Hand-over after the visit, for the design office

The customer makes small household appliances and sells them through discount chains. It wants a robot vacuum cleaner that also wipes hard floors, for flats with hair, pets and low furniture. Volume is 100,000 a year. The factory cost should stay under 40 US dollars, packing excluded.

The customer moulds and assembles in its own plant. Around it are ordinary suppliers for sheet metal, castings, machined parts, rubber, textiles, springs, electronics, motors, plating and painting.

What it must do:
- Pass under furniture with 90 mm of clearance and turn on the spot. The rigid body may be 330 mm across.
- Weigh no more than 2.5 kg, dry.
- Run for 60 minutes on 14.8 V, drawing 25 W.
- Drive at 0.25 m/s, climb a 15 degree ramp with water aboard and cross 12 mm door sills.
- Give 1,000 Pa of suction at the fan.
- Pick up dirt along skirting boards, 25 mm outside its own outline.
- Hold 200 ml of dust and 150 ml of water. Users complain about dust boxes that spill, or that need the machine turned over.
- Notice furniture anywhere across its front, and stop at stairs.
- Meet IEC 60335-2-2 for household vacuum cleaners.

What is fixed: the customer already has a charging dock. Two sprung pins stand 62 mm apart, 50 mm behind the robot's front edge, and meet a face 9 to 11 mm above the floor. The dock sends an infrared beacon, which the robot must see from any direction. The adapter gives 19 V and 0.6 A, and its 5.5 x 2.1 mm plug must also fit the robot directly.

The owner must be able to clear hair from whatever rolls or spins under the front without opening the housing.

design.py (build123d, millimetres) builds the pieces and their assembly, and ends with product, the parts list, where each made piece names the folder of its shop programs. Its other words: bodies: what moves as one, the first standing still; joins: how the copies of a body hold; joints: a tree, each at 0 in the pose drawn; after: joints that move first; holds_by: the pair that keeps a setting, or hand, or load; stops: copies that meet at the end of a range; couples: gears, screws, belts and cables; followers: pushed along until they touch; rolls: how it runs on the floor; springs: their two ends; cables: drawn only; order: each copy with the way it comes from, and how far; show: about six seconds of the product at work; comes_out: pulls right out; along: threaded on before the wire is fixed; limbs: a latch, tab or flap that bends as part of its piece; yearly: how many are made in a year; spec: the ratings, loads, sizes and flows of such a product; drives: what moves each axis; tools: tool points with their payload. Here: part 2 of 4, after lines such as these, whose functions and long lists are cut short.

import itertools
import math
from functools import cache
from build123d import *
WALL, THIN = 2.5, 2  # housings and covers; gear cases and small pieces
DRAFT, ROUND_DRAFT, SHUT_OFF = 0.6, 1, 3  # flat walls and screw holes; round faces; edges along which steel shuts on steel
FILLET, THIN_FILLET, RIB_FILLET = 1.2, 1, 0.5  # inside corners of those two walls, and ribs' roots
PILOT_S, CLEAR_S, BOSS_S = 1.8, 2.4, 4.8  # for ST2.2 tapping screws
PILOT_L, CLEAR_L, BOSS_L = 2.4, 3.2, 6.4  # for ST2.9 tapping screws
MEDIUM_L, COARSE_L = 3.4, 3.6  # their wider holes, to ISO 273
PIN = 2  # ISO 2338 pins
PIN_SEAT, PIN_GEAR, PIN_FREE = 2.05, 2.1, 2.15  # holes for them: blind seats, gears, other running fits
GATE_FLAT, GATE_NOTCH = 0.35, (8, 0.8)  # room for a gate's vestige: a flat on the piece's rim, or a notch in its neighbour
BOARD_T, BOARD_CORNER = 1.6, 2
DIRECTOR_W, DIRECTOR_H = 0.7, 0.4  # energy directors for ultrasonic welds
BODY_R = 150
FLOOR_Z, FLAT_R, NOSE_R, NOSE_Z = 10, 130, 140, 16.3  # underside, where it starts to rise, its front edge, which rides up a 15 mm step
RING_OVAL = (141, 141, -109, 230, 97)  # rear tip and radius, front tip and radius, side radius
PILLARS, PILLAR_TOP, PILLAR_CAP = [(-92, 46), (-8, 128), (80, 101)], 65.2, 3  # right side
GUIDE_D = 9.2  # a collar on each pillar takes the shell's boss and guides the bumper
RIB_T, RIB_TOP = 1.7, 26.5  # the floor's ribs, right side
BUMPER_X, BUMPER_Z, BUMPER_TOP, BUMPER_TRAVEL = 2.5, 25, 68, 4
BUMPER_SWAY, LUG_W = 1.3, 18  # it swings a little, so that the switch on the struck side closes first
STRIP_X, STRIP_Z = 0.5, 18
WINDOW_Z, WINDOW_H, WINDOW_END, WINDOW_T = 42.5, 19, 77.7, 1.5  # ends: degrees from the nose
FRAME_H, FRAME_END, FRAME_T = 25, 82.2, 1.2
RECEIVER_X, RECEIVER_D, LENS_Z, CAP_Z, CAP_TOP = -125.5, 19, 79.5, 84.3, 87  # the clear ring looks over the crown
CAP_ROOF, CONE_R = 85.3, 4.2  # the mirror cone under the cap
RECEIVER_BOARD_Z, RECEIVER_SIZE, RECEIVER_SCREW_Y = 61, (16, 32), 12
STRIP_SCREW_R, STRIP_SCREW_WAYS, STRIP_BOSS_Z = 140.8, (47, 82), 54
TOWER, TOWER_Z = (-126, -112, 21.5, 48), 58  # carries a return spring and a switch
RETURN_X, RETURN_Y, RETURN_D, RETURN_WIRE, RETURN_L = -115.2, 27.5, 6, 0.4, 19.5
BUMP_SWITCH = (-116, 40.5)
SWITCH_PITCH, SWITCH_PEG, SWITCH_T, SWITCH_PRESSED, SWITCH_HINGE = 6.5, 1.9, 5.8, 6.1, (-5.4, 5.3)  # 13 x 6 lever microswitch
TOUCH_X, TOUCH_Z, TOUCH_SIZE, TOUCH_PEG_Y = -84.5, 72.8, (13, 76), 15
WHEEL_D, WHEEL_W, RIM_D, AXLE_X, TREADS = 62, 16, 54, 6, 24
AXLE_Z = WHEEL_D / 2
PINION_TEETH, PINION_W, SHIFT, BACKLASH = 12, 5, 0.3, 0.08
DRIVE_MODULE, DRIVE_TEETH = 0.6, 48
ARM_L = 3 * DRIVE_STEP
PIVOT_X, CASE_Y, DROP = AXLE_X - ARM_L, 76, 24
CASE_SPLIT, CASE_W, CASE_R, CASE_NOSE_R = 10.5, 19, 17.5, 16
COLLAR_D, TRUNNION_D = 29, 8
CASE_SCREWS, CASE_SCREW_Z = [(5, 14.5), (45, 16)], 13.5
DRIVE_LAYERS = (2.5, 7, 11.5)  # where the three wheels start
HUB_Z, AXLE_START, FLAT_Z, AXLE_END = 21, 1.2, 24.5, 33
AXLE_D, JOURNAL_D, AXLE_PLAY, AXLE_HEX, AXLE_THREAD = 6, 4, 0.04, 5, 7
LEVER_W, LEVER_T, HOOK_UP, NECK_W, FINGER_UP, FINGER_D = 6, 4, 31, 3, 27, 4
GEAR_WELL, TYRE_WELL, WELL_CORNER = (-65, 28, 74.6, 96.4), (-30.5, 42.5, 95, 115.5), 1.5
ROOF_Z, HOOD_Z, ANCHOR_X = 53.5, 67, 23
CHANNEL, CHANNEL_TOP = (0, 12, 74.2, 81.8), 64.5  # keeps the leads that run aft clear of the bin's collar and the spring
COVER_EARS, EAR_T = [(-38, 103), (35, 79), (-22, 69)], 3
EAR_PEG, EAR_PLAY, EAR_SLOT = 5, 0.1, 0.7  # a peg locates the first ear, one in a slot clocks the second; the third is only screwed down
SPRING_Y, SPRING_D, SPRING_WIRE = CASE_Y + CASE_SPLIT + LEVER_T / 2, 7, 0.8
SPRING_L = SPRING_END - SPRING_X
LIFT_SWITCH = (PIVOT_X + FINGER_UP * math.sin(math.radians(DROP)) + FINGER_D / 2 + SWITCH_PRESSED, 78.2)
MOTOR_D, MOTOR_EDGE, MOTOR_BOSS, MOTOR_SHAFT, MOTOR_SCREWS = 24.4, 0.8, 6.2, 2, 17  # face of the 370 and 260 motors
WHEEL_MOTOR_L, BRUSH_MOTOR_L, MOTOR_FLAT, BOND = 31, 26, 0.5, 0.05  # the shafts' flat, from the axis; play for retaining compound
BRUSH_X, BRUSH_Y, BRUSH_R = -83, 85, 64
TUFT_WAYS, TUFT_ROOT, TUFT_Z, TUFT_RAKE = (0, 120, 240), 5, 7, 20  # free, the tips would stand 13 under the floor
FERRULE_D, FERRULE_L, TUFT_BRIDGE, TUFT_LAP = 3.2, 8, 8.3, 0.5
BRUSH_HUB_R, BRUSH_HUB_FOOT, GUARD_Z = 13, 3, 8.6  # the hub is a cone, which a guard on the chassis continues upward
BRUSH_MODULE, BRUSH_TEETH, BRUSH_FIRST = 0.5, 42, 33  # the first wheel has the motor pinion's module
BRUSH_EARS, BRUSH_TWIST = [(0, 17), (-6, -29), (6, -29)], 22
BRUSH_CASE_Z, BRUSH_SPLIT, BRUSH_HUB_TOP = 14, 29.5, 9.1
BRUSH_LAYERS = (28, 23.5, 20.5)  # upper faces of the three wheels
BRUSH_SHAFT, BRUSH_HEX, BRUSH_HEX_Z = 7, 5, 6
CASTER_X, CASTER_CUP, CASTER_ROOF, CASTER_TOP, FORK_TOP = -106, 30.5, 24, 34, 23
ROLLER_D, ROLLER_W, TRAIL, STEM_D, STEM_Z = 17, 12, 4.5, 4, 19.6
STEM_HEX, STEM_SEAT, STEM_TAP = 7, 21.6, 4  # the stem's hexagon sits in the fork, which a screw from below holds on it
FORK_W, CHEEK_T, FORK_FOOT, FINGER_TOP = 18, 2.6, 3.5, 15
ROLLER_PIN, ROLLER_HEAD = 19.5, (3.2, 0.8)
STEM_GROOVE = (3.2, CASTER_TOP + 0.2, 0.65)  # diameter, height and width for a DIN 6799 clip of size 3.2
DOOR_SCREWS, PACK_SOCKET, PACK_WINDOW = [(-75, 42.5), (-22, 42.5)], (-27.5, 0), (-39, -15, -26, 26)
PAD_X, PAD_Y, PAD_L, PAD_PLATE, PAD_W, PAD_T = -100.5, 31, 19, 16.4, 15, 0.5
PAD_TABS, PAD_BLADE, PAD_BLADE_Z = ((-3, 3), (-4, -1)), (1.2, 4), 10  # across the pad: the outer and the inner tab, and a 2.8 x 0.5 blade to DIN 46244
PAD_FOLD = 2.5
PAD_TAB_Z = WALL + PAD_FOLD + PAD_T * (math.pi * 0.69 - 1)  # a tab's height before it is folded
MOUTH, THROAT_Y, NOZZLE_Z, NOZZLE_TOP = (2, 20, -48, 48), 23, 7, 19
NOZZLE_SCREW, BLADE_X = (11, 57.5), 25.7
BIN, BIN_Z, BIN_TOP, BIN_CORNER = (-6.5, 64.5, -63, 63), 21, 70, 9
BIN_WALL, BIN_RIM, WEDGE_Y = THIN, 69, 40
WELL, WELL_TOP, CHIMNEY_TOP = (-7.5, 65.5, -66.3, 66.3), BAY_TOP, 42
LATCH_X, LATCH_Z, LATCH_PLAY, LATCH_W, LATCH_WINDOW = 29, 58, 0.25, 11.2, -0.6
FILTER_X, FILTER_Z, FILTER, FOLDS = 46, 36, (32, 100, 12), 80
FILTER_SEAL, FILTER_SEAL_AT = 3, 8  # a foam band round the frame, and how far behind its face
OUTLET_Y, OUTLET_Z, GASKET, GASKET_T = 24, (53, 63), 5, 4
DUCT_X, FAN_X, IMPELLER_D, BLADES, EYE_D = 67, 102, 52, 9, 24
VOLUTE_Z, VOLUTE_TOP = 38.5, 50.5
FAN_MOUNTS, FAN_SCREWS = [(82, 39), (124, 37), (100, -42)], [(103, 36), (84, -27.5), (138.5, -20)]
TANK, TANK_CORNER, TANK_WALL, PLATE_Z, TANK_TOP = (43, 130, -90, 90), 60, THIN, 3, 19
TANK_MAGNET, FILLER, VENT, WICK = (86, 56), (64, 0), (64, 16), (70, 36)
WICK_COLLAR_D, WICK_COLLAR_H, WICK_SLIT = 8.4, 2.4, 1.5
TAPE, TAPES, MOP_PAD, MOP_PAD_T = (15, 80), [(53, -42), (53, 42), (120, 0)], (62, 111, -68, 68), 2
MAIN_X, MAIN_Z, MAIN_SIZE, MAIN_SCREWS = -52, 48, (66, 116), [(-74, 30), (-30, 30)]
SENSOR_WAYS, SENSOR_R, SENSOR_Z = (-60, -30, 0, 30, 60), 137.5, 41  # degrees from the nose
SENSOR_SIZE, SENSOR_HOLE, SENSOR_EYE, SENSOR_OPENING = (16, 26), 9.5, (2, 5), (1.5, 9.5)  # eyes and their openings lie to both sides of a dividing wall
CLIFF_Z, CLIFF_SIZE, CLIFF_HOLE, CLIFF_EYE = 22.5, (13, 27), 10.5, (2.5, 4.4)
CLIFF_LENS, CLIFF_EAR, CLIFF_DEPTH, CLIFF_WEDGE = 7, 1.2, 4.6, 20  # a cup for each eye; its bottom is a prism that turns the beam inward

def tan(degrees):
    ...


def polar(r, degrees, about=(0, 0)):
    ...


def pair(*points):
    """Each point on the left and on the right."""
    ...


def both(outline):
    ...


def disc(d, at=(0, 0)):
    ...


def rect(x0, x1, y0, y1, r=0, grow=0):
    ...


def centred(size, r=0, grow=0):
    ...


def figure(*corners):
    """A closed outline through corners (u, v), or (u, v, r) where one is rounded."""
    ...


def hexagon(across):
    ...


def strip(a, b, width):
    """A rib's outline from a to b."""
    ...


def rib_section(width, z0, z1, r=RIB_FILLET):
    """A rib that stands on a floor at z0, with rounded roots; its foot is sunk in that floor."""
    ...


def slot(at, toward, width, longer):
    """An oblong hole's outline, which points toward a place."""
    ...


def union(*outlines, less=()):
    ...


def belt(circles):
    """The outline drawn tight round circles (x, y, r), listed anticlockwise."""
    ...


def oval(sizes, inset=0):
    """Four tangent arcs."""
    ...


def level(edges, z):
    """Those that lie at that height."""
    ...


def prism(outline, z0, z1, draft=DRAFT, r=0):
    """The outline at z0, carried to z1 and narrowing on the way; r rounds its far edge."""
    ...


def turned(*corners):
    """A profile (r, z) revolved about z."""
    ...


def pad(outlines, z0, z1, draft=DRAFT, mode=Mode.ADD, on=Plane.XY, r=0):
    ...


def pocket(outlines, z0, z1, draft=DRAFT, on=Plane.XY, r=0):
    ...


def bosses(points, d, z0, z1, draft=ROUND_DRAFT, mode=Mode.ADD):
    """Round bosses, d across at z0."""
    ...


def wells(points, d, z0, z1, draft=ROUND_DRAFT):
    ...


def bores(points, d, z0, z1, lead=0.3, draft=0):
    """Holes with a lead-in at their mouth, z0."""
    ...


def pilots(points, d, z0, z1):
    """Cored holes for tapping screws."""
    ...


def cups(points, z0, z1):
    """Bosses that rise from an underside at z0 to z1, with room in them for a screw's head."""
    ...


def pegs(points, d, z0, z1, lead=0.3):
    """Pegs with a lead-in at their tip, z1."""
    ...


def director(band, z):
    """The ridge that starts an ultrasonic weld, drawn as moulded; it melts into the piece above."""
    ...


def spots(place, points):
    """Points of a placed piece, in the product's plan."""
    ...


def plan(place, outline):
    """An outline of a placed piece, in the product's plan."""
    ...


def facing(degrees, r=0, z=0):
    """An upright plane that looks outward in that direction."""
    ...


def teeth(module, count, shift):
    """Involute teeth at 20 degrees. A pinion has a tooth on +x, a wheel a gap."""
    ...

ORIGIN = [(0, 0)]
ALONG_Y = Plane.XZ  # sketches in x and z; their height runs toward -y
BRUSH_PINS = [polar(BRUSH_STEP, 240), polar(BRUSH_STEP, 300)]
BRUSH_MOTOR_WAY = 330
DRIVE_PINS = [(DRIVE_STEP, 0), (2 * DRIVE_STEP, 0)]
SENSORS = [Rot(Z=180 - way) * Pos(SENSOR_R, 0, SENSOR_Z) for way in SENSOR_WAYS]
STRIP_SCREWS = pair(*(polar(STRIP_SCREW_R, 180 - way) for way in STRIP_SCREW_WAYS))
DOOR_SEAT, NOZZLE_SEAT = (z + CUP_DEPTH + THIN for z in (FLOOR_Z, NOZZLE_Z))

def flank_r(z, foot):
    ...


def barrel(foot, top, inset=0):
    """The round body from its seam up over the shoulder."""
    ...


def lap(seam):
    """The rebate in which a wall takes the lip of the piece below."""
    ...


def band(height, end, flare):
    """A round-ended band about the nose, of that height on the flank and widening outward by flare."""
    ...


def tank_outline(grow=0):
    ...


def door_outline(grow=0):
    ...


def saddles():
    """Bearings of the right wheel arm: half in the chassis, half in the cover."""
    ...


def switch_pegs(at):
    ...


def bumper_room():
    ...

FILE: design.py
def make_bumper():
    under = BUMPER_TOP - WALL
    with BuildPart() as bumper:
        add(barrel(BUMPER_Z, BUMPER_TOP))
        add(bumper_room(), mode=Mode.SUBTRACT)
        pocket(rect(BUMPER_X - 0.4, 160, -160, 160), BUMPER_TOP, BUMPER_Z - 1)
        add(lap(BUMPER_Z), mode=Mode.SUBTRACT)
        (front_x, front_y), (rear_x, rear_y), _ = PILLARS
        guide = GUIDE_D / 2
        lugs = [rect(front_x - 30, front_x + guide + 2.2, front_y - LUG_W / 2, front_y + LUG_W / 2, 3), rect(rear_x - 13, rear_x + guide + 2.8, rear_y - guide - 3, rear_y + 16, 3)]
        pocket(union(oval(RING_OVAL, 2.5), less=[o for lug in lugs for o in both(lug)]), BUMPER_TOP, under, 0)
        slots = [rect(front_x - BUMPER_TRAVEL - guide, front_x + guide, front_y - guide - BUMPER_SWAY, front_y + guide + BUMPER_SWAY, 2),
                 rect(rear_x - BUMPER_TRAVEL - guide - BUMPER_SWAY, rear_x + guide, rear_y - guide - 0.25, rear_y + guide + 0.25, 2)]
        pocket([o for guide_slot in slots for o in both(guide_slot)], BUMPER_TOP, under, 0)  # guide slots
        with BuildPart(mode=Mode.SUBTRACT):  # seat of the window
            add(band(WINDOW_H + 0.3, WINDOW_END, 12))
            width, depth = GATE_NOTCH  # takes the window's gate, under the buffer frame
            pad(rect(-width / 2, width / 2, WINDOW_Z, WINDOW_Z + WINDOW_H / 2 + depth, 0.5), -BODY_R, 5 - BODY_R, SHUT_OFF, on=Plane.YZ)
            add(barrel(BUMPER_Z, BUMPER_TOP, WINDOW_T), mode=Mode.SUBTRACT)
        # the sensors' openings, spring seats, strikers and bosses
        for way in SENSOR_WAYS:
            (x, y), squint = polar(flank_r(WINDOW_Z, BUMPER_Z) - THIN, 180 - way), math.cos(math.radians(way))
            pocket([rect(*(y + side * t * squint for t in SENSOR_OPENING), WINDOW_Z - 4, WINDOW_Z + 6.5, 1) for side in (-1, 1)], x - 14, x + 14, 1, Plane.YZ)
        seat_x, striker_x = RETURN_X - RETURN_L, BUMP_SWITCH[0] - SWITCH_PRESSED - BUMPER_TRAVEL
        seat = union(rect(seat_x - 1.6, seat_x + 3, RETURN_Y - 4.8, RETURN_Y + 4.8), less=[rect(seat_x, seat_x + 4, RETURN_Y - 3.2, RETURN_Y + 3.2)])
        pad(both(seat), under, TOWER_Z - 4)
        pad(both(rect(striker_x - 1.6, striker_x + 0.05, BUMP_SWITCH[1] - 6.5, BUMP_SWITCH[1] + 6.5)), under, TOWER_Z + 0.5)
        with BuildPart():
            bosses(STRIP_SCREWS, BOSS_L - 0.4, BUMPER_TOP, STRIP_BOSS_Z)
            pad([strip(p, (p[0] * 1.054, p[1] * 1.054), 1.6) for p in STRIP_SCREWS], BUMPER_TOP, STRIP_BOSS_Z + 1)
            # each proximity board hangs under a black wall, which parts its two eyes right up to the window
            seat_z = SENSOR_Z + BOARD_T
            held, pegged = ([p for place in SENSORS for p in spots(place, [(0, y)])] for y in (SENSOR_HOLE, -SENSOR_HOLE))
            pad([plan(place, rect(-1, BODY_R - SENSOR_R, -0.85, 0.85)) for place in SENSORS], BUMPER_TOP, seat_z)
            bosses(held, BOSS_S + 0.6, BUMPER_TOP, seat_z)
            bosses(pegged, 4, BUMPER_TOP, seat_z)
            pegs(pegged, 2, seat_z, SENSOR_Z - 1)
            add(barrel(BUMPER_Z, BUMPER_TOP, THIN), mode=Mode.INTERSECT)
        pilots(held, PILOT_S, seat_z, seat_z + 16)
        pilots(STRIP_SCREWS, PILOT_L, STRIP_BOSS_Z, under)
        bosses(pair((RECEIVER_X, RECEIVER_SCREW_Y)), BOSS_S, under, RECEIVER_BOARD_Z)
        pilots(pair((RECEIVER_X, RECEIVER_SCREW_Y)), PILOT_S, RECEIVER_BOARD_Z, BUMPER_TOP - 1.3)
        bosses([(RECEIVER_X, 0)], RECEIVER_D + 0.6, BUMPER_TOP, LENS_Z)  # foot of the receiver
        bores([(RECEIVER_X, 0)], 15.2, LENS_Z, under, draft=DRAFT)
    return bumper.part


def make_bumper_strip():
    with BuildPart() as lower:
        add(turned((NOSE_R + 2.5, STRIP_Z), (BODY_R - 3, STRIP_Z), (BODY_R - 0.1, STRIP_Z + 1.6, 3), (BODY_R, BUMPER_Z), (148.5, BUMPER_Z), (148.4, BUMPER_Z + 2),
                   (147.4, BUMPER_Z + 2), (147.3, STRIP_Z + WALL, 1), (NOSE_R + 2.5, STRIP_Z + WALL)))
        pocket(rect(STRIP_X, 160, -160, 160), BUMPER_Z + 3, STRIP_Z - 1)
        bosses(STRIP_SCREWS, 10.4, STRIP_Z, STRIP_BOSS_Z)  # screw cups
        wells(STRIP_SCREWS, 7.2, STRIP_Z, STRIP_BOSS_Z - THIN)
        wells(STRIP_SCREWS, CLEAR_L, STRIP_BOSS_Z - THIN, STRIP_BOSS_Z, 0)
    return lower.part


def make_window():
    with BuildPart() as window:
        add(band(WINDOW_H, WINDOW_END, 12))
        add(barrel(BUMPER_Z, BUMPER_TOP), mode=Mode.INTERSECT)
        add(barrel(BUMPER_Z, BUMPER_TOP, WINDOW_T), mode=Mode.SUBTRACT)
    return window.part


def make_buffer_frame():
    with BuildPart() as frame:
        add(band(FRAME_H, FRAME_END, -25))
        add(band(WINDOW_H - 1.6, WINDOW_END, 25), mode=Mode.SUBTRACT)
        add(barrel(BUMPER_Z, BUMPER_TOP, -FRAME_T), mode=Mode.INTERSECT)
        add(barrel(BUMPER_Z, BUMPER_TOP), mode=Mode.SUBTRACT)
    return frame.part


def make_receiver_lens():
    r = RECEIVER_D / 2 - 0.3
    with BuildPart() as lens:  # its spigot stands inside the cap's rim, so that the clear band is open all round
        add(turned((6.1, LENS_Z - 3.5), (7.2, LENS_Z - 3.5), (7.5, LENS_Z - 3.1), (7.55, LENS_Z), (r, LENS_Z), (r - 0.05, CAP_Z - 1.3), (r - 0.5, CAP_Z - 1.3), (r - 0.52, CAP_Z),
                   (r - 1.05, CAP_Z), (r - 1.07, CAP_ROOF - 0.3), (r - 1.3, CAP_ROOF - 0.05), (6.6, CAP_ROOF - 0.05), (6.15, LENS_Z)))
    return lens.part


def make_receiver_cap():
    r, tip = RECEIVER_D / 2, 0.3
    with BuildPart() as cap:  # its chromed cone hangs 3 below the rim, in the lens's clear band, and throws a level beam down to the receiver
        add(turned((0, CAP_TOP), (r - 0.05, CAP_TOP, 0.7), (r, CAP_Z), (r - 1.28, CAP_Z), (r - 1.32, CAP_ROOF), (CONE_R, CAP_ROOF), (tip, CAP_ROOF - CONE_R + tip), (0, CAP_ROOF - CONE_R + tip)))
    return cap.part


# ======== Wheel modules
def case_outline(inset=0):
    return figure(
        (-CASE_NOSE_R + inset, -CASE_R + inset, CASE_NOSE_R - inset), (ARM_L + CASE_R - inset, -CASE_R + inset, CASE_R - inset - 0.5),
        (ARM_L + CASE_R - inset, CASE_R - inset, CASE_R - inset - 0.5), (-CASE_NOSE_R + inset, CASE_R - inset, CASE_NOSE_R - inset))


def case_bosses(grow=0):
    return [disc(6.4 + 2 * grow, p) for p in pair(*CASE_SCREWS)]


def case_room():
    """The gears' room, rounded where the screw bosses meet the wall."""
    with BuildSketch() as room:
        add(union(case_outline(THIN), less=case_bosses()))
        fillet(room.vertices().filter_by(lambda v: min(math.dist((v.X, abs(v.Y)), p) for p in CASE_SCREWS) < 3.3 and abs(v.Y) > CASE_R - THIN - 0.01), FILLET)
    return room.sketch.face()


def make_gear_case():
    axle = [(ARM_L, 0)]
    with BuildPart() as case:
        pad(union(case_outline(), *case_bosses()), CASE_SPLIT, 0)
        pocket(case_room(), CASE_SPLIT, THIN, r=THIN_FILLET)
        pocket(union(case_outline(0.95), less=case_bosses(0.1)), CASE_SPLIT, CASE_SPLIT - 1.7, 0)  # lap for the lid
        bosses(ORIGIN, COLLAR_D + 2, 0, -1)
        bosses(ORIGIN, COLLAR_D, -1, -6)
        bores(ORIGIN, MOTOR_D + 0.5, -6, 0, draft=ROUND_DRAFT)
        fillet(case.edges(Select.LAST).sort_by(Axis.Z)[-1], MOTOR_EDGE)
        bosses(DRIVE_PINS, 6, 0, -0.5)
        for pin, layer in zip(DRIVE_PINS, DRIVE_LAYERS):
            bosses([pin], 5.4, THIN, layer - 0.15)
            bores([pin], PIN_SEAT, layer - 0.15, 0.5, 0.2)
        bosses(axle, 11.6, THIN, 6)
        fillet(case.edges(Select.LAST).sort_by(Axis.Z)[0], THIN_FILLET)
        bores(axle, 7.92, 6, THIN)
        wells(axle, 4.6, THIN, 0.9, 0)
        bores(ORIGIN, MOTOR_BOSS + 0.1, 0, THIN)
        wells(pair((0, MOTOR_SCREWS / 2)), 2.7, 0, THIN, 0)
        pilots(pair(*CASE_SCREWS), PILOT_S, CASE_SPLIT, THIN)
    return case.part


def make_gear_lid_left():
    inside, axle = CASE_W - THIN, [(ARM_L, 0)]
    with BuildPart() as lid:
        pad(union(case_outline(), *case_bosses()), CASE_SPLIT, CASE_W)
        pad(union(case_outline(1.05), less=case_bosses(0.25)), CASE_SPLIT, CASE_SPLIT - 1.5, 0)
        pocket(case_room(), CASE_SPLIT - 1.5, inside, r=THIN_FILLET)
        half, neck = LEVER_W / 2, NECK_W / 2
        lever = figure((-half - 3, CASE_R - 1.5), (half, CASE_R - 1.5), (half, HOOK_UP - 3), (neck, HOOK_UP - 1.5), (neck, HOOK_UP + 3.5, 1), (-half - 0.5, HOOK_UP + 3.5, 0.5), (-half - 0.5, HOOK_UP + 2),
                       (-neck, HOOK_UP + 1), (-neck, HOOK_UP - 1.5), (-half, HOOK_UP - 3), (-half, CASE_R + 5))
        pad(lever, CASE_SPLIT, CASE_SPLIT + LEVER_T)  # the spring hooks round its neck
        bosses([(0, FINGER_UP)], FINGER_D, CASE_SPLIT, 3)  # presses the lift switch
        bosses(ORIGIN, 13, CASE_W, CASE_W + 1)
        bosses(ORIGIN, TRUNNION_D, CASE_W + 1, CASE_W + 6)
        wells(ORIGIN, 4, inside, CASE_W + 4)
        bosses(DRIVE_PINS, 6, CASE_W, CASE_W + 0.6)
        for pin, layer in zip(DRIVE_PINS, DRIVE_LAYERS):
            bosses([pin], 5.4, inside, layer + 9.65)
            bores([pin], PIN_SEAT, layer + 9.65, CASE_W - 0.3, 0.2)
        bosses(axle, 14, CASE_W, FLAT_Z - 0.3)
        fillet(lid.edges(Select.LAST).sort_by(Axis.Z)[0], THIN_FILLET)
        bores(axle, 9.92, inside, inside + 6)
        wells(axle, AXLE_D + 0.6, inside + 6, FLAT_Z, 0)
        wells(pair(*CASE_SCREWS), 4.6, CASE_W, CASE_SCREW_Z)
        wells(pair(*CASE_SCREWS), CLEAR_S, CASE_SPLIT, CASE_SCREW_Z, 0)
    return lid.part


def make_gear_lid_right():
    with BuildPart() as lid:
        add(make_gear_lid_left())
        mirror(about=Plane.XZ, mode=Mode.REPLACE)
    return lid.part


def d_shaft(play=0):
    """The section of a motor shaft's end."""
    return union(disc(MOTOR_SHAFT + play), less=[rect(MOTOR_FLAT + play / 2, MOTOR_SHAFT, -MOTOR_SHAFT, MOTOR_SHAFT)])


def make_motor_pinion():
    """The same on wheel and brush motors."""
    with BuildPart() as gear:
        extrude(teeth(DRIVE_MODULE, PINION_TEETH, SHIFT), PINION_W, (0, 0, 1))
        pocket(d_shaft(BOND), 0, PINION_W, 0)
    return gear.part


def cluster(module, count, wheel_w, next_module, length):
    """A wheel and the next stage's pinion in one piece."""
    with BuildPart() as gear:
        extrude(teeth(module, count, -SHIFT), wheel_w, (0, 0, 1))
        rim = module * (count - 3.1) - 3.6
        pocket(union(disc(rim), less=[disc(next_module * (PINION_TEETH + 3) + 0.4)]), wheel_w, 1.6, 0)
        pad(teeth(next_module, PINION_TEETH, SHIFT), wheel_w, length, 0)
        bores(ORIGIN, PIN_GEAR, 0, length)
    return gear.part


def make_drive_cluster():
    return cluster(DRIVE_MODULE, DRIVE_TEETH, 3.5, DRIVE_MODULE, 9.5)


def make_drive_output_gear():
    with BuildPart() as gear:
        extrude(teeth(DRIVE_MODULE, DRIVE_TEETH, -SHIFT), 5, (0, 0, 1))
        pocket(union(disc(23), less=[disc(10.6)]), 0, 2.6, 0)
        bosses(ORIGIN, 9.6, 5, 5.3)
        bores(ORIGIN, AXLE_D - AXLE_PLAY - 0.09, 5.3, 0)  # pressed onto the axle's knurl
    return gear.part


def make_axle():
    r, journal, shoulder, thread = (AXLE_D - AXLE_PLAY) / 2, (JOURNAL_D - AXLE_PLAY) / 2, DRIVE_LAYERS[2], AXLE_END - AXLE_THREAD
    with BuildPart() as axle:
        add(turned((0, AXLE_START), (journal - 0.3, AXLE_START), (journal, AXLE_START + 0.3), (journal, shoulder), (r - 0.3, shoulder), (r, shoulder + 0.3),
                   (r, AXLE_END - 0.3), (r - 0.3, AXLE_END), (0, AXLE_END)))
        pocket(union(disc(2 * AXLE_D), less=[hexagon(AXLE_HEX)]), FLAT_Z, AXLE_END, 0)  # six flats: 17 MPa in the hub at the peak torque
        add(turned((0, AXLE_END), (1.5, AXLE_END), (1.5, thread), (1.25, thread), (1.25, thread - 2), (0, thread - 2.75)), mode=Mode.SUBTRACT)  # M3
    return axle.part


def rim(d):
    """A bead round its middle keeps the tyre from walking off."""
    r, half, edge = d / 2, WHEEL_W / 2, d / 2 - 0.15
    return turned((0, -half), (edge, -half), (r, -1.6), (r + 0.6, -0.8), (r + 0.6, 0.8), (r, 1.6), (edge, half), (0, half))


def make_wheel_hub():
    top = HUB_Z + WHEEL_W
    with BuildPart() as hub:
        add(Pos(Z=HUB_Z + WHEEL_W / 2) * rim(RIM_D))
        wells(ORIGIN, RIM_D - 4, HUB_Z, AXLE_END)
        wells(ORIGIN, RIM_D - 4, top, AXLE_END + THIN)
        bosses(ORIGIN, 10.4, AXLE_END, FLAT_Z)
        fillet(level(hub.edges(), AXLE_END) + level(hub.edges(), AXLE_END + THIN), THIN_FILLET)
        for a in range(0, 360, 60):
            pad(rib_section(1.4, AXLE_END, FLAT_Z + 3), 4.5, RIM_D / 2 - 1.5, 0, on=facing(a))
        pocket(hexagon(AXLE_HEX + 0.16), FLAT_Z, AXLE_END, 0.5)  # snug at its far end
        pocket(hexagon(AXLE_HEX + 0.8), FLAT_Z, FLAT_Z + 0.4, 45)
        wells(ORIGIN, CLEAR_L, AXLE_END, top, 0)
    return hub.part


def make_tyre():
    with BuildPart() as tyre:  # its grooves run straight across, so that a sill's edge can enter them
        for end in (WHEEL_W / 2, -WHEEL_W / 2):
            bosses(ORIGIN, WHEEL_D, 0, end)
            groove = figure((WHEEL_D / 2 - 2.5, -1.6), (WHEEL_D / 2 + 1, -2.7), (WHEEL_D / 2 + 1, 2.7), (WHEEL_D / 2 - 2.5, 1.6))  # wide enough for a sill's edge
            pocket([Rot(Z=(k + 0.5) * 360 / TREADS) * groove for k in range(TREADS)], end, 0)
        add(rim(RIM_D), mode=Mode.SUBTRACT)  # moulded over the hub
    return tyre.part


@cache
def cover_body(grow):
    """The right wheel cover's room, or with its wall the outside."""
    with BuildPart() as body:
        pad(rect(*TYRE_WELL, grow=grow), AXLE_Z, HOOD_Z - WALL + grow)
        fillet(body.edges().group_by(Axis.Z)[-1].filter_by(Axis.Y), 27 + grow)
        fillet(body.edges() - level(body.edges(), AXLE_Z), FILLET + grow)
        pad(rect(*GEAR_WELL, WELL_CORNER, grow), AXLE_Z, ROOF_Z - WALL + grow, r=FILLET + grow)
        fillet(body.edges(Select.NEW) - level(body.edges(), AXLE_Z), FILLET)
    return body.part


def make_wheel_cover_right():
    stop_x = PIVOT_X + LEVER_W / 2 / math.cos(math.radians(DROP)) + (ROOF_Z - AXLE_Z) * tan(DROP)
    with BuildPart() as cover:
        add(cover_body(WALL))
        pad(rect(PIVOT_X - 16.5, PIVOT_X + 16.5, GEAR_WELL[2] - 3.3, GEAR_WELL[2]), AXLE_Z, AXLE_Z + 18)
        pad(rect(PIVOT_X - 7, PIVOT_X + 7, GEAR_WELL[3], GEAR_WELL[3] + 3.5), AXLE_Z, AXLE_Z + 7)
        pad([rect(x - 4.6, x + 4.6, y - 4.6, y + 4.6, 3) for x, y in COVER_EARS] + [strip((28, COVER_EARS[1][1]), COVER_EARS[1], 9), strip((COVER_EARS[0][0], 97), COVER_EARS[0], 9)], AXLE_Z, AXLE_Z + EAR_T)
        pad([rect(*CHANNEL[:2], y, y + side * RIB_T) for side, y in zip((-1, 1), CHANNEL[2:])], ROOF_Z - WALL - FILLET, CHANNEL_TOP)
        add([cover_body(0), *saddles()], mode=Mode.SUBTRACT)
        pad(rect(AXLE_X - 3, AXLE_X - 1, CASE_Y + 4, CASE_Y + 16), ROOF_Z - WALL, AXLE_Z + CASE_R)  # the arm rests here under the robot's weight
        pocket(rect(PIVOT_X - 7, stop_x, CASE_Y + 2, CASE_Y + CASE_SPLIT + LEVER_T + 1), ROOF_Z, ROOF_Z - WALL, 0)  # its rear end stops the drop
        pegs(switch_pegs(LIFT_SWITCH), SWITCH_PEG, ROOF_Z - 1, ROOF_Z + SWITCH_T)
        hook_z, front, back = AXLE_Z + HOOK_UP, ANCHOR_X - NECK_W / 2, ANCHOR_X + NECK_W / 2
        anchor = figure((front - 5, ROOF_Z - 1), (back + 0.1, ROOF_Z - 1), (back, hook_z + 1), (back + 2.2, hook_z + 1.5), (back + 2.1, hook_z + 3.5), (front + 0.1, hook_z + 3.5), (front, hook_z - 4))
        pad(anchor, -SPRING_Y + LEVER_T / 2, -SPRING_Y - LEVER_T / 2, 0, on=ALONG_Y)
        (fixed, clocked, _), seat = COVER_EARS, EAR_PEG + EAR_PLAY
        bores([fixed], seat, AXLE_Z, AXLE_Z + 1.2)
        pocket(slot(clocked, fixed, seat, EAR_SLOT), AXLE_Z, AXLE_Z + 1.2, 0)
        pocket(slot(clocked, fixed, seat + 0.6, EAR_SLOT), AXLE_Z, AXLE_Z + 0.3, 45)
        wells([fixed], CLEAR_L, AXLE_Z, AXLE_Z + EAR_T, 0)
        wells(COVER_EARS[1:], COARSE_L, AXLE_Z, AXLE_Z + EAR_T, 0)
    return cover.part


def make_wheel_cover_left():
    with BuildPart() as cover:
        add(make_wheel_cover_right())
        mirror(about=Plane.XZ, mode=Mode.REPLACE)
    return cover.part


def coil(outer, wire, length):
    with BuildPart() as spring:
        pad(union(disc(outer), less=[disc(outer - 2 * wire)]), 0, length, 0)
    return spring.part


def make_wheel_spring():
    return coil(SPRING_D, SPRING_WIRE, SPRING_L)


def make_bumper_spring():
    return coil(RETURN_D, RETURN_WIRE, RETURN_L)


# ======== Side brushes
def brush_outline(r):
    return belt([(0, 0, r), (*BRUSH_PINS[0], r), (*BRUSH_PINS[1], r)])


def brush_flange():
    return union(brush_outline(13.5), *(disc(6.4, p) for p in BRUSH_EARS), *(strip((p[0] * 0.7, p[1] * 0.7), p, 6) for p in BRUSH_EARS))


def make_brush_case():
    floor = BRUSH_CASE_Z + THIN
    with BuildPart() as case:
        pad(brush_outline(13.4), BRUSH_SPLIT - THIN, BRUSH_CASE_Z, ROUND_DRAFT, r=THIN_FILLET + THIN)
        pad(brush_flange(), BRUSH_SPLIT, BRUSH_SPLIT - THIN)
        pocket(brush_outline(11.75), BRUSH_SPLIT, floor, ROUND_DRAFT, r=THIN_FILLET)
        bosses(ORIGIN, 11.1, BRUSH_CASE_Z, FLOOR_Z)
        bosses(ORIGIN, 11, floor, floor + 0.4)
        bores(ORIGIN, BRUSH_SHAFT + 0.25, floor + 0.4, FLOOR_Z, draft=ROUND_DRAFT)
        bosses(BRUSH_PINS, 5, BRUSH_CASE_Z, BRUSH_CASE_Z - 1.1)
        for pin, layer in zip(BRUSH_PINS, BRUSH_LAYERS):
            bosses([pin], 4.6, floor, layer - 7.15)
            bores([pin], PIN_SEAT, layer - 7.15, BRUSH_CASE_Z, 0.2)
        wells(BRUSH_EARS, CLEAR_S, BRUSH_SPLIT, BRUSH_SPLIT - THIN, 0)
    return case.part


def make_brush_cover():
    top = BRUSH_SPLIT + THIN
    with BuildPart() as cover:
        pad(brush_flange(), BRUSH_SPLIT, top)
        pad(brush_outline(11.6), BRUSH_SPLIT, BRUSH_SPLIT - 1.2, 3)  # spigot
        pocket(brush_outline(10.6), BRUSH_SPLIT - 1.2, BRUSH_SPLIT, 3)
        screws = [polar(side * MOTOR_SCREWS / 2, BRUSH_MOTOR_WAY) for side in (-1, 1)]
        wells(screws, 5.6, BRUSH_SPLIT - 1.2, BRUSH_SPLIT, 0)
        for pin, layer in zip(BRUSH_PINS, BRUSH_LAYERS):
            bosses([pin], 4.6, BRUSH_SPLIT, layer + 0.15)
            bores([pin], PIN_SEAT, layer + 0.15, top - 1.2, 0.2)
        bores(ORIGIN, MOTOR_BOSS + 0.1, top, BRUSH_SPLIT)
        wells(screws, 2.7, BRUSH_SPLIT, top, 0)
        wells(BRUSH_EARS, CLEAR_S, BRUSH_SPLIT, top, 0)
    return cover.part


def make_brush_first_gear():
    return cluster(DRIVE_MODULE, BRUSH_FIRST, 2.5, BRUSH_MODULE, 7)


def make_brush_cluster():
    return cluster(BRUSH_MODULE, BRUSH_TEETH, 2.5, BRUSH_MODULE, 7)


def make_brush_output_gear():
    top = BRUSH_LAYERS[2]
    with BuildPart() as gear:
        pad(teeth(BRUSH_MODULE, BRUSH_TEETH, -SHIFT), top - 4, top, 0)
        pocket(union(disc(16), less=[disc(7.6)]), top, top - 2, 0)
        bosses(ORIGIN, BRUSH_SHAFT + 0.05, top - 4, BRUSH_HUB_TOP)
        pad(hexagon(BRUSH_HEX), BRUSH_HUB_TOP, BRUSH_HEX_Z)
        wells(ORIGIN, 3.6, top, BRUSH_HEX_Z + 8)
        pilots(ORIGIN, PILOT_S, BRUSH_HEX_Z, BRUSH_HEX_Z + 6.5)  # the hexagon drives the brush; the screw only keeps it on, tight in the thread it forms
    return gear.part


def tuft_axis():
    """At the root of a tuft, looking down along it."""
    return Plane((TUFT_ROOT, 0, TUFT_Z), (0, 1, 0), Vector(1, 0, 0).rotate(Axis.Y, TUFT_RAKE))


def make_brush_hub():
    top, foot, r, half = BRUSH_HUB_TOP, BRUSH_HUB_FOOT, BRUSH_HUB_R, FERRULE_D / 2 + 0.05
    with BuildPart() as hub:
        add(turned((0, top), (r, top), (r - 0.02, GUARD_Z), (TUFT_BRIDGE, foot), (0, foot)))
        with BuildPart(mode=Mode.SUBTRACT):  # cored between the sockets
            add(turned((4.6, top), (r - 1.6, top), (TUFT_BRIDGE - 0.7, foot + 1.6), (4.7, foot + 1.6)))
            pocket([strip((0, 0), polar(r, a), 5.8) for a in TUFT_WAYS], foot, top)
        for side, start, end in ((1, TUFT_ROOT - 0.6, TUFT_BRIDGE + TUFT_LAP), (-1, TUFT_BRIDGE - TUFT_LAP, r + 1)):  # each socket is open upward, then downward
            channel = Rot(Z=90 - 90 * side) * union(disc(2 * half), figure((-half, 0), (half, 0), (half + 0.15, 6), (-half - 0.15, 6)))
            with BuildPart(mode=Mode.PRIVATE) as socket:
                pad(channel, -4, 14, 0, on=tuft_axis())
                pad(rect(start, end, -3, 3), 0, top + 1, 0, Mode.INTERSECT)
            add([Rot(Z=a) * socket.part for a in TUFT_WAYS], mode=Mode.SUBTRACT)
        pocket(hexagon(BRUSH_HEX + 0.15), top, BRUSH_HEX_Z)
        wells(ORIGIN, 5, foot, BRUSH_HEX_Z - 1.2)
        wells(ORIGIN, CLEAR_S, foot, BRUSH_HEX_Z, 0)
    return hub.part


def make_tuft():
    """Nylon bristles leave the ferrule raked down; the floor bends them up and they lie on it."""
    mouth, thick, step = tuft_axis().from_local_coords((0, 0, FERRULE_L)), 0.7, 0.8
    bend = (mouth.Z - step - thick / 2) / (1 - math.cos(math.radians(TUFT_RAKE)))
    centre, reach = polar(bend, 90 - TUFT_RAKE, (mouth.X, mouth.Z)), BRUSH_R - mouth.X
    with BuildPart() as tuft:
        pad(disc(FERRULE_D), 0, FERRULE_L, 0, on=tuft_axis())
        for layer, count in enumerate((8, 7, 5)):
            corners = []
            for k in range(count):
                way, length = 3.8 * (k - (count - 1) / 2), reach - 3 * ((k * 2 + layer) % 3)
                corners += [polar(length, way - 1.3), polar(length, way + 1.3)] + [polar(reach * 0.62, way + 1.9)] * (k < count - 1)
            under, over = ([polar(centre[1] - z, 270 - a, centre) for a in (TUFT_RAKE + 1, TUFT_RAKE / 2, 0)] for z in (layer * step, layer * step + thick))
            with BuildPart():
                with BuildSketch(Plane.XZ):
                    with BuildLine():
                        ThreePointArc(*under)
                        ThreePointArc(*over)
                        Line(under[0], over[0])
                        Polyline(under[2], (BRUSH_R + 1, under[2][1]), (BRUSH_R + 1, over[2][1]), over[2])
                    make_face()
                extrude(amount=reach / 2, both=True)
                pad(Pos(mouth.X, 0) * figure((-2, 0.6), (-2, -0.6), *corners), -1, TUFT_Z, 0, Mode.INTERSECT)
    return tuft.part


# ======== Caster, battery door, dock pads, cliff lenses
def roller_pin_way(side):
    """The pin's seat in a cheek, and above it the slit that frees the finger."""
    section = union(disc(PIN_SEAT, (TRAIL, ROLLER_D / 2)), rect(TRAIL - 1.6, TRAIL - 0.5, ROLLER_D / 2, FINGER_TOP))
    return ALONG_Y.location * prism(section, -side * ROLLER_W / 2, -side * 30, 0)


def make_caster_fork():
    foot, r = FORK_FOOT, PIN_SEAT / 2
    skirt = turned((0, FORK_TOP), (14.5, FORK_TOP), (14.25, foot + 3), (11.2, foot), (0, foot))  # only its bevel stands below the chassis's runners
    with BuildPart() as fork:
        add(skirt)
        wells(ORIGIN, 25.4, foot, FORK_TOP - THIN)
        pad(both(rect(-10.5, 10.5, FORK_W / 2 - CHEEK_T, FORK_W / 2)), FORK_TOP - 1, foot)  # cheeks
        add(skirt, mode=Mode.INTERSECT)
        pocket(rect(0, 16, -ROLLER_W / 2 - 0.5, ROLLER_W / 2 + 0.5), foot, ROLLER_D)
        bosses(ORIGIN, 8.6, FORK_TOP - 1, STEM_Z)
        pocket(hexagon(STEM_HEX + 0.15), FORK_TOP, STEM_SEAT)
        wells(ORIGIN, 2.7, STEM_SEAT, STEM_Z, 0)
        # the roller's pin clicks in from below, past a finger in each cheek, and is prised out to clear hair
        add([roller_pin_way(side) for side in (-1, 1)], mode=Mode.SUBTRACT)
        barb = TRAIL - r + 0.65
        throat = figure((TRAIL - r - 0.4, foot), (TRAIL + r + 0.3, foot), (TRAIL + r, ROLLER_D / 2), (barb + 0.02, ROLLER_D / 2), (barb, ROLLER_D / 2 - 1.5))
        relief = figure((TRAIL - 4.5, foot), (TRAIL - 3, foot), (TRAIL - 3.12, FINGER_TOP), (TRAIL - 4.38, FINGER_TOP))
        pocket([throat, relief], -FORK_W / 2, FORK_W / 2, 0, ALONG_Y)
    return fork.part


def make_caster_roller():
    r, w = ROLLER_D / 2, ROLLER_W / 2
    with BuildPart() as roller:
        with BuildSketch(Plane.XZ):
            with BuildLine():
                ThreePointArc((r - 1, -w), (r, 0), (r - 1, w))
                Polyline((r - 1, w), (r - 2.3, w), (r - 2.5, 1), (2.9, 1), (2.7, w), (PIN_FREE / 2 + 0.3, w), (PIN_FREE / 2, w - 0.3), (PIN_FREE / 2, -w),
                         (2.7, -w), (2.9, -1), (r - 2.5, -1), (r - 2.3, -w), (r - 1, -w))
            make_face()
        revolve(axis=Axis.Z)
    return roller.part


def make_roller_pin():
    """Its head lies between cheek and skirt, and keeps it from drifting out."""
    r, (head_d, head_h) = PIN / 2, ROLLER_HEAD
    with BuildPart() as pin:
        add(turned((0, -head_h), (head_d / 2, -head_h, 0.4), (head_d / 2, 0), (r, 0), (r, ROLLER_PIN - 0.3), (r - 0.3, ROLLER_PIN), (0, ROLLER_PIN)))
    return pin.part


def make_caster_stem():
    r, (neck, groove, width) = STEM_D / 2, STEM_GROOVE
    with BuildPart() as stem:
        add(turned((0, STEM_SEAT), (r, STEM_SEAT), (r, groove), (neck / 2, groove), (neck / 2, groove + width), (r, groove + width),
                   (r, groove + 2), (r - 0.3, groove + 2.3), (0, groove + 2.3)))
        pad(hexagon(STEM_HEX), STEM_SEAT, FORK_TOP, 0)
        thread = STEM_SEAT + STEM_TAP
        add(turned((0, STEM_SEAT), (1.25, STEM_SEAT), (1.25, thread), (1.03, thread), (1.03, thread + 1), (0, thread + 1.6)), mode=Mode.SUBTRACT)  # M2.5
    return stem.part

def make_battery_door():
    with BuildPart() as door:
        pad(door_outline(), FLOOR_Z + WALL, FLOOR_Z)
        cups(pair(*DOOR_SCREWS), FLOOR_Z, DOOR_SEAT)
        pocket([rect(x, x + 1.5, -10, 10, 0.7) for x in (-26, -22, -18)], FLOOR_Z, FLOOR_Z + 0.5, 0)  # thumb grip
    return door.part


def make_dock_pad(folded=True):
    """Two tabs go up through the floor and are folded over it. Beside the inner one a blade stays upright for the lead's receptacle."""
    t, half, fold = PAD_T, PAD_L / 2, PAD_FOLD
    upright = lambda top: figure((0, -t), (half, -t, 2 * t), (half, top), (half - t, top), (half - t, 0, t), (0, 0))
    if folded:
        tab = figure((0, -t), (half, -t, 2 * t), (half, WALL + t, 2 * t), (half - 2 * t - fold, WALL + t), (half - 2 * t - fold, WALL), (half - t, WALL, t), (half - t, 0, t), (0, 0))
    else:
        tab = upright(PAD_TAB_Z)
    with BuildPart() as plate:
        pad(centred((PAD_PLATE, PAD_W), 1), -t, 0, 0)
        for section, (y0, y1) in ((tab.mirror(Plane.YZ), PAD_TABS[0]), (tab, PAD_TABS[1]), (upright(PAD_BLADE_Z), PAD_BLADE)):
            pad(section, -y0, -y1, 0, on=ALONG_Y)
    return plate.part


def make_cliff_lens():
    """The cup of one eye. Its bottom thickens toward the other eye and turns the beam by 12 degrees, so that the two cross at the floor."""
    half, hole, thin = CLIFF_LENS / 2, CLIFF_HOLE - CLIFF_EYE[1], -CLIFF_DEPTH - 1
    with BuildPart() as lens:
        pad(centred((CLIFF_LENS, CLIFF_LENS), 1), 0, thin - 3)
        split(bisect_by=Plane((0, half, thin), z_dir=(0, -tan(CLIFF_WEDGE), 1)))
        pad(rect(-half, half, -half, hole + 3, 1, 0.05), CLIFF_EAR, 0)
        pocket(centred((CLIFF_LENS - 2.1, CLIFF_LENS - 2.1), 0.3), CLIFF_EAR, -CLIFF_DEPTH)
        wells([(0, hole)], CLEAR_S, 0, CLIFF_EAR, 0)
    return lens.part


# ======== Air path
def make_nozzle():
    x0, x1, _, y = MOUTH
    with BuildPart() as nozzle:
        pad(rect(x0 - 8, x1 + 13, -NOZZLE_SCREW[1] - 7, NOZZLE_SCREW[1] + 7, 5), FLOOR_Z, NOZZLE_Z, ROUND_DRAFT)
        chamfer(nozzle.edges().group_by(Axis.Z)[0], 2)  # slides over a step's edge
        for grow, top, mode in ((3, NOZZLE_TOP, Mode.ADD), (0, NOZZLE_TOP - 2.4, Mode.SUBTRACT)):
            with BuildSketch(Plane.XY.offset(FLOOR_Z)) as low:
                add(rect(*MOUTH, grow=grow))
            with BuildSketch(Plane.XY.offset(top)) as high:
                add(rect(x0 + 0.2, x1 - 0.2, -THROAT_Y, THROAT_Y, grow=grow * 0.98))
            loft(mode=mode)
        pocket(rect(*MOUTH, grow=0.6), NOZZLE_Z, FLOOR_Z, math.degrees(math.atan(0.6 / 3)))
        pocket(rect(x0 + 0.2, x1 - 0.2, -THROAT_Y, THROAT_Y), NOZZLE_TOP - 2.4, NOZZLE_TOP, 0)
        pocket(rect(BLADE_X - 2.1, BLADE_X + 2.1, -y - 0.2, y + 0.2), FLOOR_Z, FLOOR_Z - 1.5, 0)
        pocket(rect(BLADE_X - 0.7, BLADE_X + 0.7, -y - 0.2, y + 0.2), FLOOR_Z, NOZZLE_Z, 0)
        cups(pair(NOZZLE_SCREW), NOZZLE_Z, NOZZLE_SEAT)
    return nozzle.part


BLADE_SECTION = [(-2, FLOOR_Z), (-2, FLOOR_Z - 1.5), (-0.6, FLOOR_Z - 1.5), (-0.6, 1.5), (0.2, 0.4), (0.6, 0.4), (0.6, FLOOR_Z - 1.5), (2, FLOOR_Z - 1.5), (2, FLOOR_Z)]


def make_blade():
    with BuildPart() as blade:
        pad(figure(*BLADE_SECTION), MOUTH[2], MOUTH[3], 0, on=ALONG_Y)
    return blade.part


def flat(outline, thickness):
    with BuildPart() as cut:
        pad(outline, 0, thickness, 0)
    return cut.part


def frame_outline(opening, land):
    return union(rect(*opening, 0.6, land), less=[rect(*opening, 0.6)])


def make_inlet_gasket():
    """Soft foam, which the bin squeezes by a third."""
    return flat(frame_outline((*MOUTH[:2], -THROAT_Y, THROAT_Y), 3.2), 3)


def make_fan_gasket():
    """Soft foam, which the bin squeezes by a third."""
    return flat(frame_outline((-OUTLET_Y, OUTLET_Y, *OUTLET_Z), GASKET), GASKET_T)


def make_cover_gasket():
    """Soft foam, which the bin's rim squeezes by a third."""
    return flat(union(rect(*BIN, BIN_CORNER, 0.95), less=[rect(*BIN, BIN_CORNER, -BIN_WALL - 0.1)]), 1.5)


def make_filter_seal():
    """Soft foam round the filter's frame, which rails, sill and cover squeeze by a third."""
    size = FILTER[1::-1]
    return flat(union(centred(size, 1, FILTER_SEAL), less=[centred(size, 1)]), FILTER_SEAL)


def make_battery_pad():
    return flat(centred((32, 52), 3), 2)


def make_felt_washer():
    return flat(union(disc(15), less=[disc(BRUSH_SHAFT + 0.3)]), 1)


def make_flap():
    return flat(rect(MOUTH[0] - 1.5, MOUTH[1] + 1.5, -THROAT_Y - 1.5, THROAT_Y + 1.5, 2), 0.5)


def make_bin():
    floor, (x0, x1, _, _) = BIN_Z + WALL, MOUTH
    _, width, depth = FILTER
    with BuildPart() as box:
        pad(rect(*BIN, BIN_CORNER), BIN_RIM, BIN_Z)
        chamfer(box.edges().group_by(Axis.Z)[0], 2)
        pad(rect(LATCH_X - 10, LATCH_X + 10, BIN[2] - 0.8, BIN[3] + 0.8), BIN_RIM, LATCH_Z)  # ledges for the cover's hooks
        wedge = figure((BIN[0] + 1, BIN_RIM), (WELL[0], BIN_RIM), (WELL[0] + 0.02, BIN_RIM - 1), (BIN[0] + 1, BIN_RIM - 9))
        for y in (-WEDGE_Y, WEDGE_Y):  # the bin goes down clear of the fan's gasket; over the last 7, these push it aft onto the foam
            pad(wedge, y - 1, y + 1, 0, on=ALONG_Y)
        pocket(rect(*BIN, BIN_CORNER, -BIN_WALL), BIN_RIM, floor, r=FILLET)
        pad(rect(x0, x1, -THROAT_Y, THROAT_Y, 0.5, WALL), floor, CHIMNEY_TOP)
        fillet(box.edges(Select.LAST).group_by(Axis.Z)[0], FILLET)
        pocket(rect(x0, x1, -THROAT_Y, THROAT_Y, 0.5), BIN_Z, CHIMNEY_TOP - THIN)
        pocket(rect(x0 + 0.3, x1 - 5, -THROAT_Y + 0.3, THROAT_Y - 0.3, 1), CHIMNEY_TOP - THIN, CHIMNEY_TOP, 0)
        lip, y, back, seal, r = width / 2 - 3, width / 2 + 1.9, FILTER_X + depth, FILTER_X + FILTER_SEAL_AT + FILTER_SEAL / 2, 0.8
        rail = figure((FILTER_X - 2, lip), (FILTER_X, lip), (FILTER_X, y, r), (back, y, r), (back, lip), (back + 2, lip), (back + 2, y, r), (BIN[1] - 1, y), (BIN[1] - 1, y + 2.2), (FILTER_X - 2, y + 2.2))
        pad(both(rail), floor, BIN_TOP, 0.5)
        pocket(rect(BIN[1] - BIN_WALL - 0.3, BIN[1], *BIN[2:]), BIN_RIM, BIN_TOP, 0)  # the cover's gasket passes the rails' ends
        pad(Pos(seal, 0) * rib_section(2.2, floor, FILTER_Z - 2, THIN_FILLET), -y - 1, y + 1, 0, on=ALONG_Y)  # the filter's sill
        low, high, face = *OUTLET_Z, BIN[1]  # the outlet has bevelled edges, and two bars that keep the foam out of it
        window = figure((face - 3.5, low), (face - 0.9, low), (face + 0.1, low - 1.6), (face + 0.1, high + 1.6), (face - 0.9, high), (face - 3.5, high))
        pitch = (2 * OUTLET_Y + RIB_T) / 3
        for y in (-pitch, 0, pitch):
            pocket(window, y - (pitch - RIB_T) / 2, y + (pitch - RIB_T) / 2, 0, ALONG_Y)
    return box.part


def by_latch(y0, y1):
    """A strip as wide as the root of the right hook, measured outward from the bin's wall."""
    return rect(LATCH_X - LATCH_W / 2, LATCH_X + LATCH_W / 2, BIN[3] + y0, BIN[3] + y1)


def make_bin_cover():
    top, wall_y, catch = BIN_TOP + WALL, BIN[3], LATCH_Z - LATCH_PLAY
    with BuildPart() as cover:
        pad(union(rect(*BIN, BIN_CORNER, 0.95), rect(LATCH_X - 9, LATCH_X + 9, -wall_y - 2.6, wall_y + 2.6)), BIN_TOP, top)
        pad(rect(*BIN, BIN_CORNER, -BIN_WALL - 0.15), BIN_TOP, BIN_TOP - 3, 3)  # tongue
        pocket(rect(*BIN, BIN_CORNER, -BIN_WALL - 1.6), BIN_TOP - 3, BIN_TOP, 3)
        pocket(both(rect(FILTER_X, BIN[1], FILTER[1] / 2 + 1.8, FILTER[1] / 2 + 4.2)), BIN_TOP - 3, BIN_TOP, 0)  # clears the filter's rails
        grips = both(rect(22, 41, 7, 26, 5))
        pad(both(rect(22, 41, 7, 26, 5, 1.6)), BIN_TOP, 58, 3)
        pocket(grips, top, 59.6, 3)
        hook = figure((wall_y + 1.1, BIN_TOP), (wall_y + 2.5, BIN_TOP), (wall_y + 2.35, catch - 3), (wall_y + 1.3, catch - 3), (wall_y + 0.1, catch - 0.55),
                      (wall_y + 0.1, catch), (wall_y + 0.95, catch))
        with BuildPart():  # the hooks taper toward their barbs
            pad([hook, hook.mirror(Plane.YZ)], LATCH_X - LATCH_W, LATCH_X + LATCH_W, 0, on=Plane.YZ)
            pad(both(by_latch(-2, 5)), BIN_TOP, catch - 3, SHUT_OFF, Mode.INTERSECT)
        pocket(both(by_latch(LATCH_WINDOW, 1.1)), top, BIN_TOP, 0)  # windows over the hooks
    return cover.part


def make_filter_frame():
    height, width, depth = FILTER
    with BuildPart() as frame:
        pad(centred((width, height), 1), 0, depth)
        pocket(centred((width, height), grow=-1.8), depth, 1.2)
        pocket([rect(side * 1, side * (width / 2 - 3.5), 3.5 - height / 2, height / 2 - 3.5, 1) for side in (-1, 1)], 0, 1.2, 0)
    return frame.part


def make_filter_mesh():
    return flat(centred(FILTER[1::-1], grow=-2), 0.5)


def make_filter_pleats():
    """A cartridge with 185 cm2 of medium in a foam edging. It pulls out of the frame, so that frame and mesh can be washed."""
    height, width, depth = FILTER
    ridge = [((k / FOLDS - 0.5) * (width - 5), 1.8 if k % 2 == 0 else depth - 1.5) for k in range(FOLDS + 1)]
    with BuildPart() as pleats:
        pad(union(centred((width, height), grow=-1.8), less=[centred((width, height), grow=-2.8)]), depth, 1.7)
        pad(figure(*ridge, *((x, z + 1.2) for x, z in reversed(ridge))), 2.5 - height / 2, height / 2 - 2.5, 0, on=ALONG_Y)
    return pleats.part


def volute_outline(grow=0, reach=145):
    """A spiral of four arcs that opens toward the exhaust; the air turns clockwise."""
    arcs = [((FAN_X - 1, -1), 28, -60, -90), ((FAN_X - 1, 1), 30, -90, -180), ((FAN_X + 1, 1), 32, 180, 90), ((FAN_X + 1, 0), 33, 90, 0)]
    edges = [Edge.make_three_point_arc(*(polar(r + grow, t, c) for t in (a, (a + b) / 2, b))) for c, r, a, b in arcs]
    start, end = edges[0] @ 0, edges[-1] @ 1
    with BuildSketch() as outline:
        add(Face(Wire([*edges, Edge.make_line(end, start)])))
        add(rect(FAN_X + 11 - grow, end.X, -110, 0))
        Circle(reach, mode=Mode.INTERSECT)
    return outline.sketch.face()


def make_volute():
    floor = VOLUTE_Z + THIN
    with BuildPart() as volute:
        pad(volute_outline(THIN), VOLUTE_Z, VOLUTE_TOP)
        bosses(FAN_SCREWS, BOSS_S + 0.4, VOLUTE_Z, VOLUTE_TOP)
        pad([union(disc(11, p), strip(p, ((p[0] + FAN_X) / 2, p[1] / 2), 10), less=[disc(6, p)]) for p in FAN_MOUNTS], VOLUTE_Z, VOLUTE_Z + 1.5, 0)
        pocket(volute_outline(0, 150), VOLUTE_TOP, floor, r=THIN_FILLET)
        pocket(rect(FAN_X + 30, BODY_R, -60, -48.3), VOLUTE_TOP, floor)
        bores([(FAN_X, 0)], MOTOR_BOSS + 0.1, VOLUTE_Z, floor)
        wells(pair((FAN_X, MOTOR_SCREWS / 2)), 2.7, VOLUTE_Z, floor, 0)
        pilots(FAN_SCREWS, PILOT_S, VOLUTE_TOP, floor)
    return volute.part


def hood_outline(grow=0, front=DUCT_X):
    nose, r = OUTLET_Y + grow, EYE_D / 2 + 3 + grow
    knee = DUCT_X + 6
    way = math.degrees(math.atan2(nose, knee - FAN_X) - math.acos(r / math.hypot(nose, knee - FAN_X)))
    right, back, left = (polar(r, a, (FAN_X, 0)) for a in (way, 0, -way))
    return Face(Wire([Edge.make_three_point_arc(left, back, right), *Wire.make_polygon([right, (knee, nose), (front, nose), (front, -nose), (knee, -nose), left], close=False).edges()]))


def make_volute_cover():
    top, land = VOLUTE_TOP + WALL, OUTLET_Y + GASKET + 0.3
    with BuildPart() as cover:
        pad(union(volute_outline(THIN), rect(DUCT_X, FAN_X - 12, -land + 2.6, land - 2.6), rect(DUCT_X, DUCT_X + 3, -land, land), *(disc(6.4, p) for p in FAN_SCREWS)), VOLUTE_TOP, top)
        pad(rect(DUCT_X, DUCT_X + 1.5, -land, land), VOLUTE_TOP, OUTLET_Z[0] - GASKET - 0.3)  # land for the gasket
        pad(union(hood_outline(-0.15), less=[hood_outline(-1.3, DUCT_X - 1), rect(DUCT_X - 1, DUCT_X + 3, -land, land)]), top, top + 1, 0)  # tongue that locates the hood
        director(union(hood_outline((WALL + DIRECTOR_W) / 2), less=[hood_outline((WALL - DIRECTOR_W) / 2, DUCT_X - 1), rect(DUCT_X - 1, DUCT_X + 0.4, -land, land)]), top)
        bores([(FAN_X, 0)], EYE_D, top, VOLUTE_TOP, 1.2)
        wells(FAN_SCREWS, CLEAR_S, VOLUTE_TOP, top, 0)
    return cover.part


def make_inlet_hood():
    foot, roof, land = VOLUTE_TOP + WALL, OUTLET_Z[1], OUTLET_Y + GASKET + 0.3
    with BuildPart() as hood:
        pad(hood_outline(WALL), roof + WALL, foot)
        pad(rect(DUCT_X, DUCT_X + THIN, -land, land), roof + WALL, foot)
        pad(rect(DUCT_X, DUCT_X + THIN, -land, land), roof + WALL, roof + GASKET - 0.2)
        pocket(hood_outline(0, DUCT_X - 2), foot, roof, r=FILLET)
    return hood.part


def make_impeller():
    r, plate, tip = IMPELLER_D / 2, 4.7, VOLUTE_TOP - VOLUTE_Z - 0.5
    with BuildPart() as impeller:
        add(turned((0, 2.4), (2.9, 2.4), (3, plate), (r, plate), (r, plate + 1.3), (4.5, plate + 1.3), (2.8, plate + 2.5), (2.6, 10), (0, 10)))
        sweep = [(10.5, 0), (18, 29), (r - 0.4, 50)]  # backward curved
        sides = [[polar(radius, a + side * math.degrees(0.75 / radius) * 1.3) for radius, a in sweep] for side in (-1, 1)]
        blade = Face(Wire([*(Edge.make_three_point_arc(*s) for s in sides), *(Edge.make_line(sides[0][k], sides[1][k]) for k in (0, 2))]))
        pad([Rot(Z=k * 360 / BLADES) * blade for k in range(BLADES)], plate + 1.3, tip)
        pocket(d_shaft(BOND), 2.4, 10, 0)
    return impeller.part


# ======== Water tank and mop
def make_tank():
    foot = PLATE_Z + TANK_WALL
    with BuildPart() as tank:
        pad(tank_outline(), foot, TANK_TOP, r=THIN_FILLET + TANK_WALL)
        pocket(tank_outline(-TANK_WALL), foot, TANK_TOP - TANK_WALL, r=THIN_FILLET)
        bosses(pair(TANK_MAGNET), 13.4, TANK_TOP - 1, TANK_TOP - 4.5)
        bores(pair(TANK_MAGNET), 10.1, TANK_TOP, TANK_TOP - 3)
        bosses([FILLER], 27.4, TANK_TOP - 1, TANK_TOP - 3.8)
        wells([FILLER], 24, TANK_TOP, TANK_TOP - 2.2)
        wells([FILLER], 11, TANK_TOP - 2.2, TANK_TOP - 3.8, 0)
        wells([VENT], 1.5, TANK_TOP, TANK_TOP - TANK_WALL, 0)  # lets out the air that the filler's collar would trap
    return tank.part


def make_mop_plate():
    top = PLATE_Z + TANK_WALL
    with BuildPart() as plate:
        pad(tank_outline(), top, PLATE_Z)
        pad(tank_outline(-TANK_WALL - 0.1), top, top + 1.5, 3)  # tongue for the weld
        pocket(tank_outline(-TANK_WALL - 1.3), top + 1.5, top, 3)
        director(union(tank_outline((DIRECTOR_W - TANK_WALL) / 2), less=[tank_outline((-DIRECTOR_W - TANK_WALL) / 2)]), top)
        bosses(pair(WICK), WICK_COLLAR_D, top, top + WICK_COLLAR_H)
        bores(pair(WICK), 4.4, PLATE_Z, top + WICK_COLLAR_H)
        pocket([Pos(*p) * centred((WICK_COLLAR_D + 2, WICK_SLIT)) for p in pair(WICK)], top + WICK_COLLAR_H, top)  # the tank drains through these slits down to its floor
    return plate.part


def make_tank_plug():
    with BuildPart() as plug:  # a bead holds it in; air enters by the pinhole as the wicks draw water
        add(turned((0.65, 1.8), (8, 1.8, 0.6), (8, 0), (5.8, 0), (5.8, -1.8), (6.2, -2.3), (6.2, -2.7), (5, -4), (3.6, -4), (3.5, 0), (0.65, 0)))
    return plug.part


def make_wick():
    """It ends flush with the mop's pad, on the cloth."""
    return flat(disc(5), 5)


def make_mop_cloth():
    return flat(tank_outline(), 2)


def make_mop_pad():
    """Soft foam, 1 thicker than its room: it pushes the cloth below the wheels. These then ride on their springs, off the stops,
    and the mop bears on the floor with the weight that is left: 2 N, or 3.5 with a full tank."""
    return flat(union(rect(*MOP_PAD, 12), less=[disc(8, p) for p in pair(WICK)]), MOP_PAD_T)


def make_hook_tape():
    return flat(centred(TAPE), 1)


# ======== Circuit boards, bare
def board(size, holes):
    with BuildPart() as bare:
        pad(centred(size, BOARD_CORNER), 0, BOARD_T, 0)
        wells(holes, CLEAR_S, 0, BOARD_T, 0)
    return bare.part


MAIN_HOLES = [(x - MAIN_X, y) for x, y in pair(*MAIN_SCREWS)]


def make_main_board():
    return board(MAIN_SIZE, MAIN_HOLES)


def make_touch_board():
    return board(TOUCH_SIZE, pair((0, TOUCH_PEG_Y)))


def make_proximity_board():
    return board(SENSOR_SIZE, pair((0, SENSOR_HOLE)))


def make_cliff_board():
    return board(CLIFF_SIZE, pair((CLIFF_EYE[0], CLIFF_HOLE)))


def make_receiver_board():
    return board(RECEIVER_SIZE, pair((0, RECEIVER_SCREW_Y)))


# ======== Bought parts
def pan_screw(d, length, head_d, head_h, point):
    with BuildPart() as screw:
        add(turned((0, -length), (d * (0.1 if point else 0.38), -length), (d / 2, d * (0.8 if point else 0.12) - length), (d / 2, 0), (head_d / 2, 0), (head_d / 2, head_h, head_h * 0.55), (0, head_h)))
        for way in (0, 90):
            pocket(Rot(Z=way) * centred((head_d * 0.55, d * 0.22)), head_h, head_h * 0.4, 0)
    return screw.part


def make_tapping_screw(d, length):
    return pan_screw(d, length, 1.9 * d, 0.83 * d, True)


def make_machine_screw(d, length):
    return pan_screw(d, length, *{2.5: (5, 2.1), 3: (5.6, 2.4)}[d], False)


def make_round(d, length, bore=0, edge=0.2):
    """A pin, magnet, bush or washer."""
    with BuildPart() as piece:
        pad(disc(d), 0, length, 0)
        if edge:
            chamfer(piece.edges().filter_by(GeomType.CIRCLE), edge)
        if bore:
            wells(ORIGIN, bore, 0, length, 0)
    return piece.part
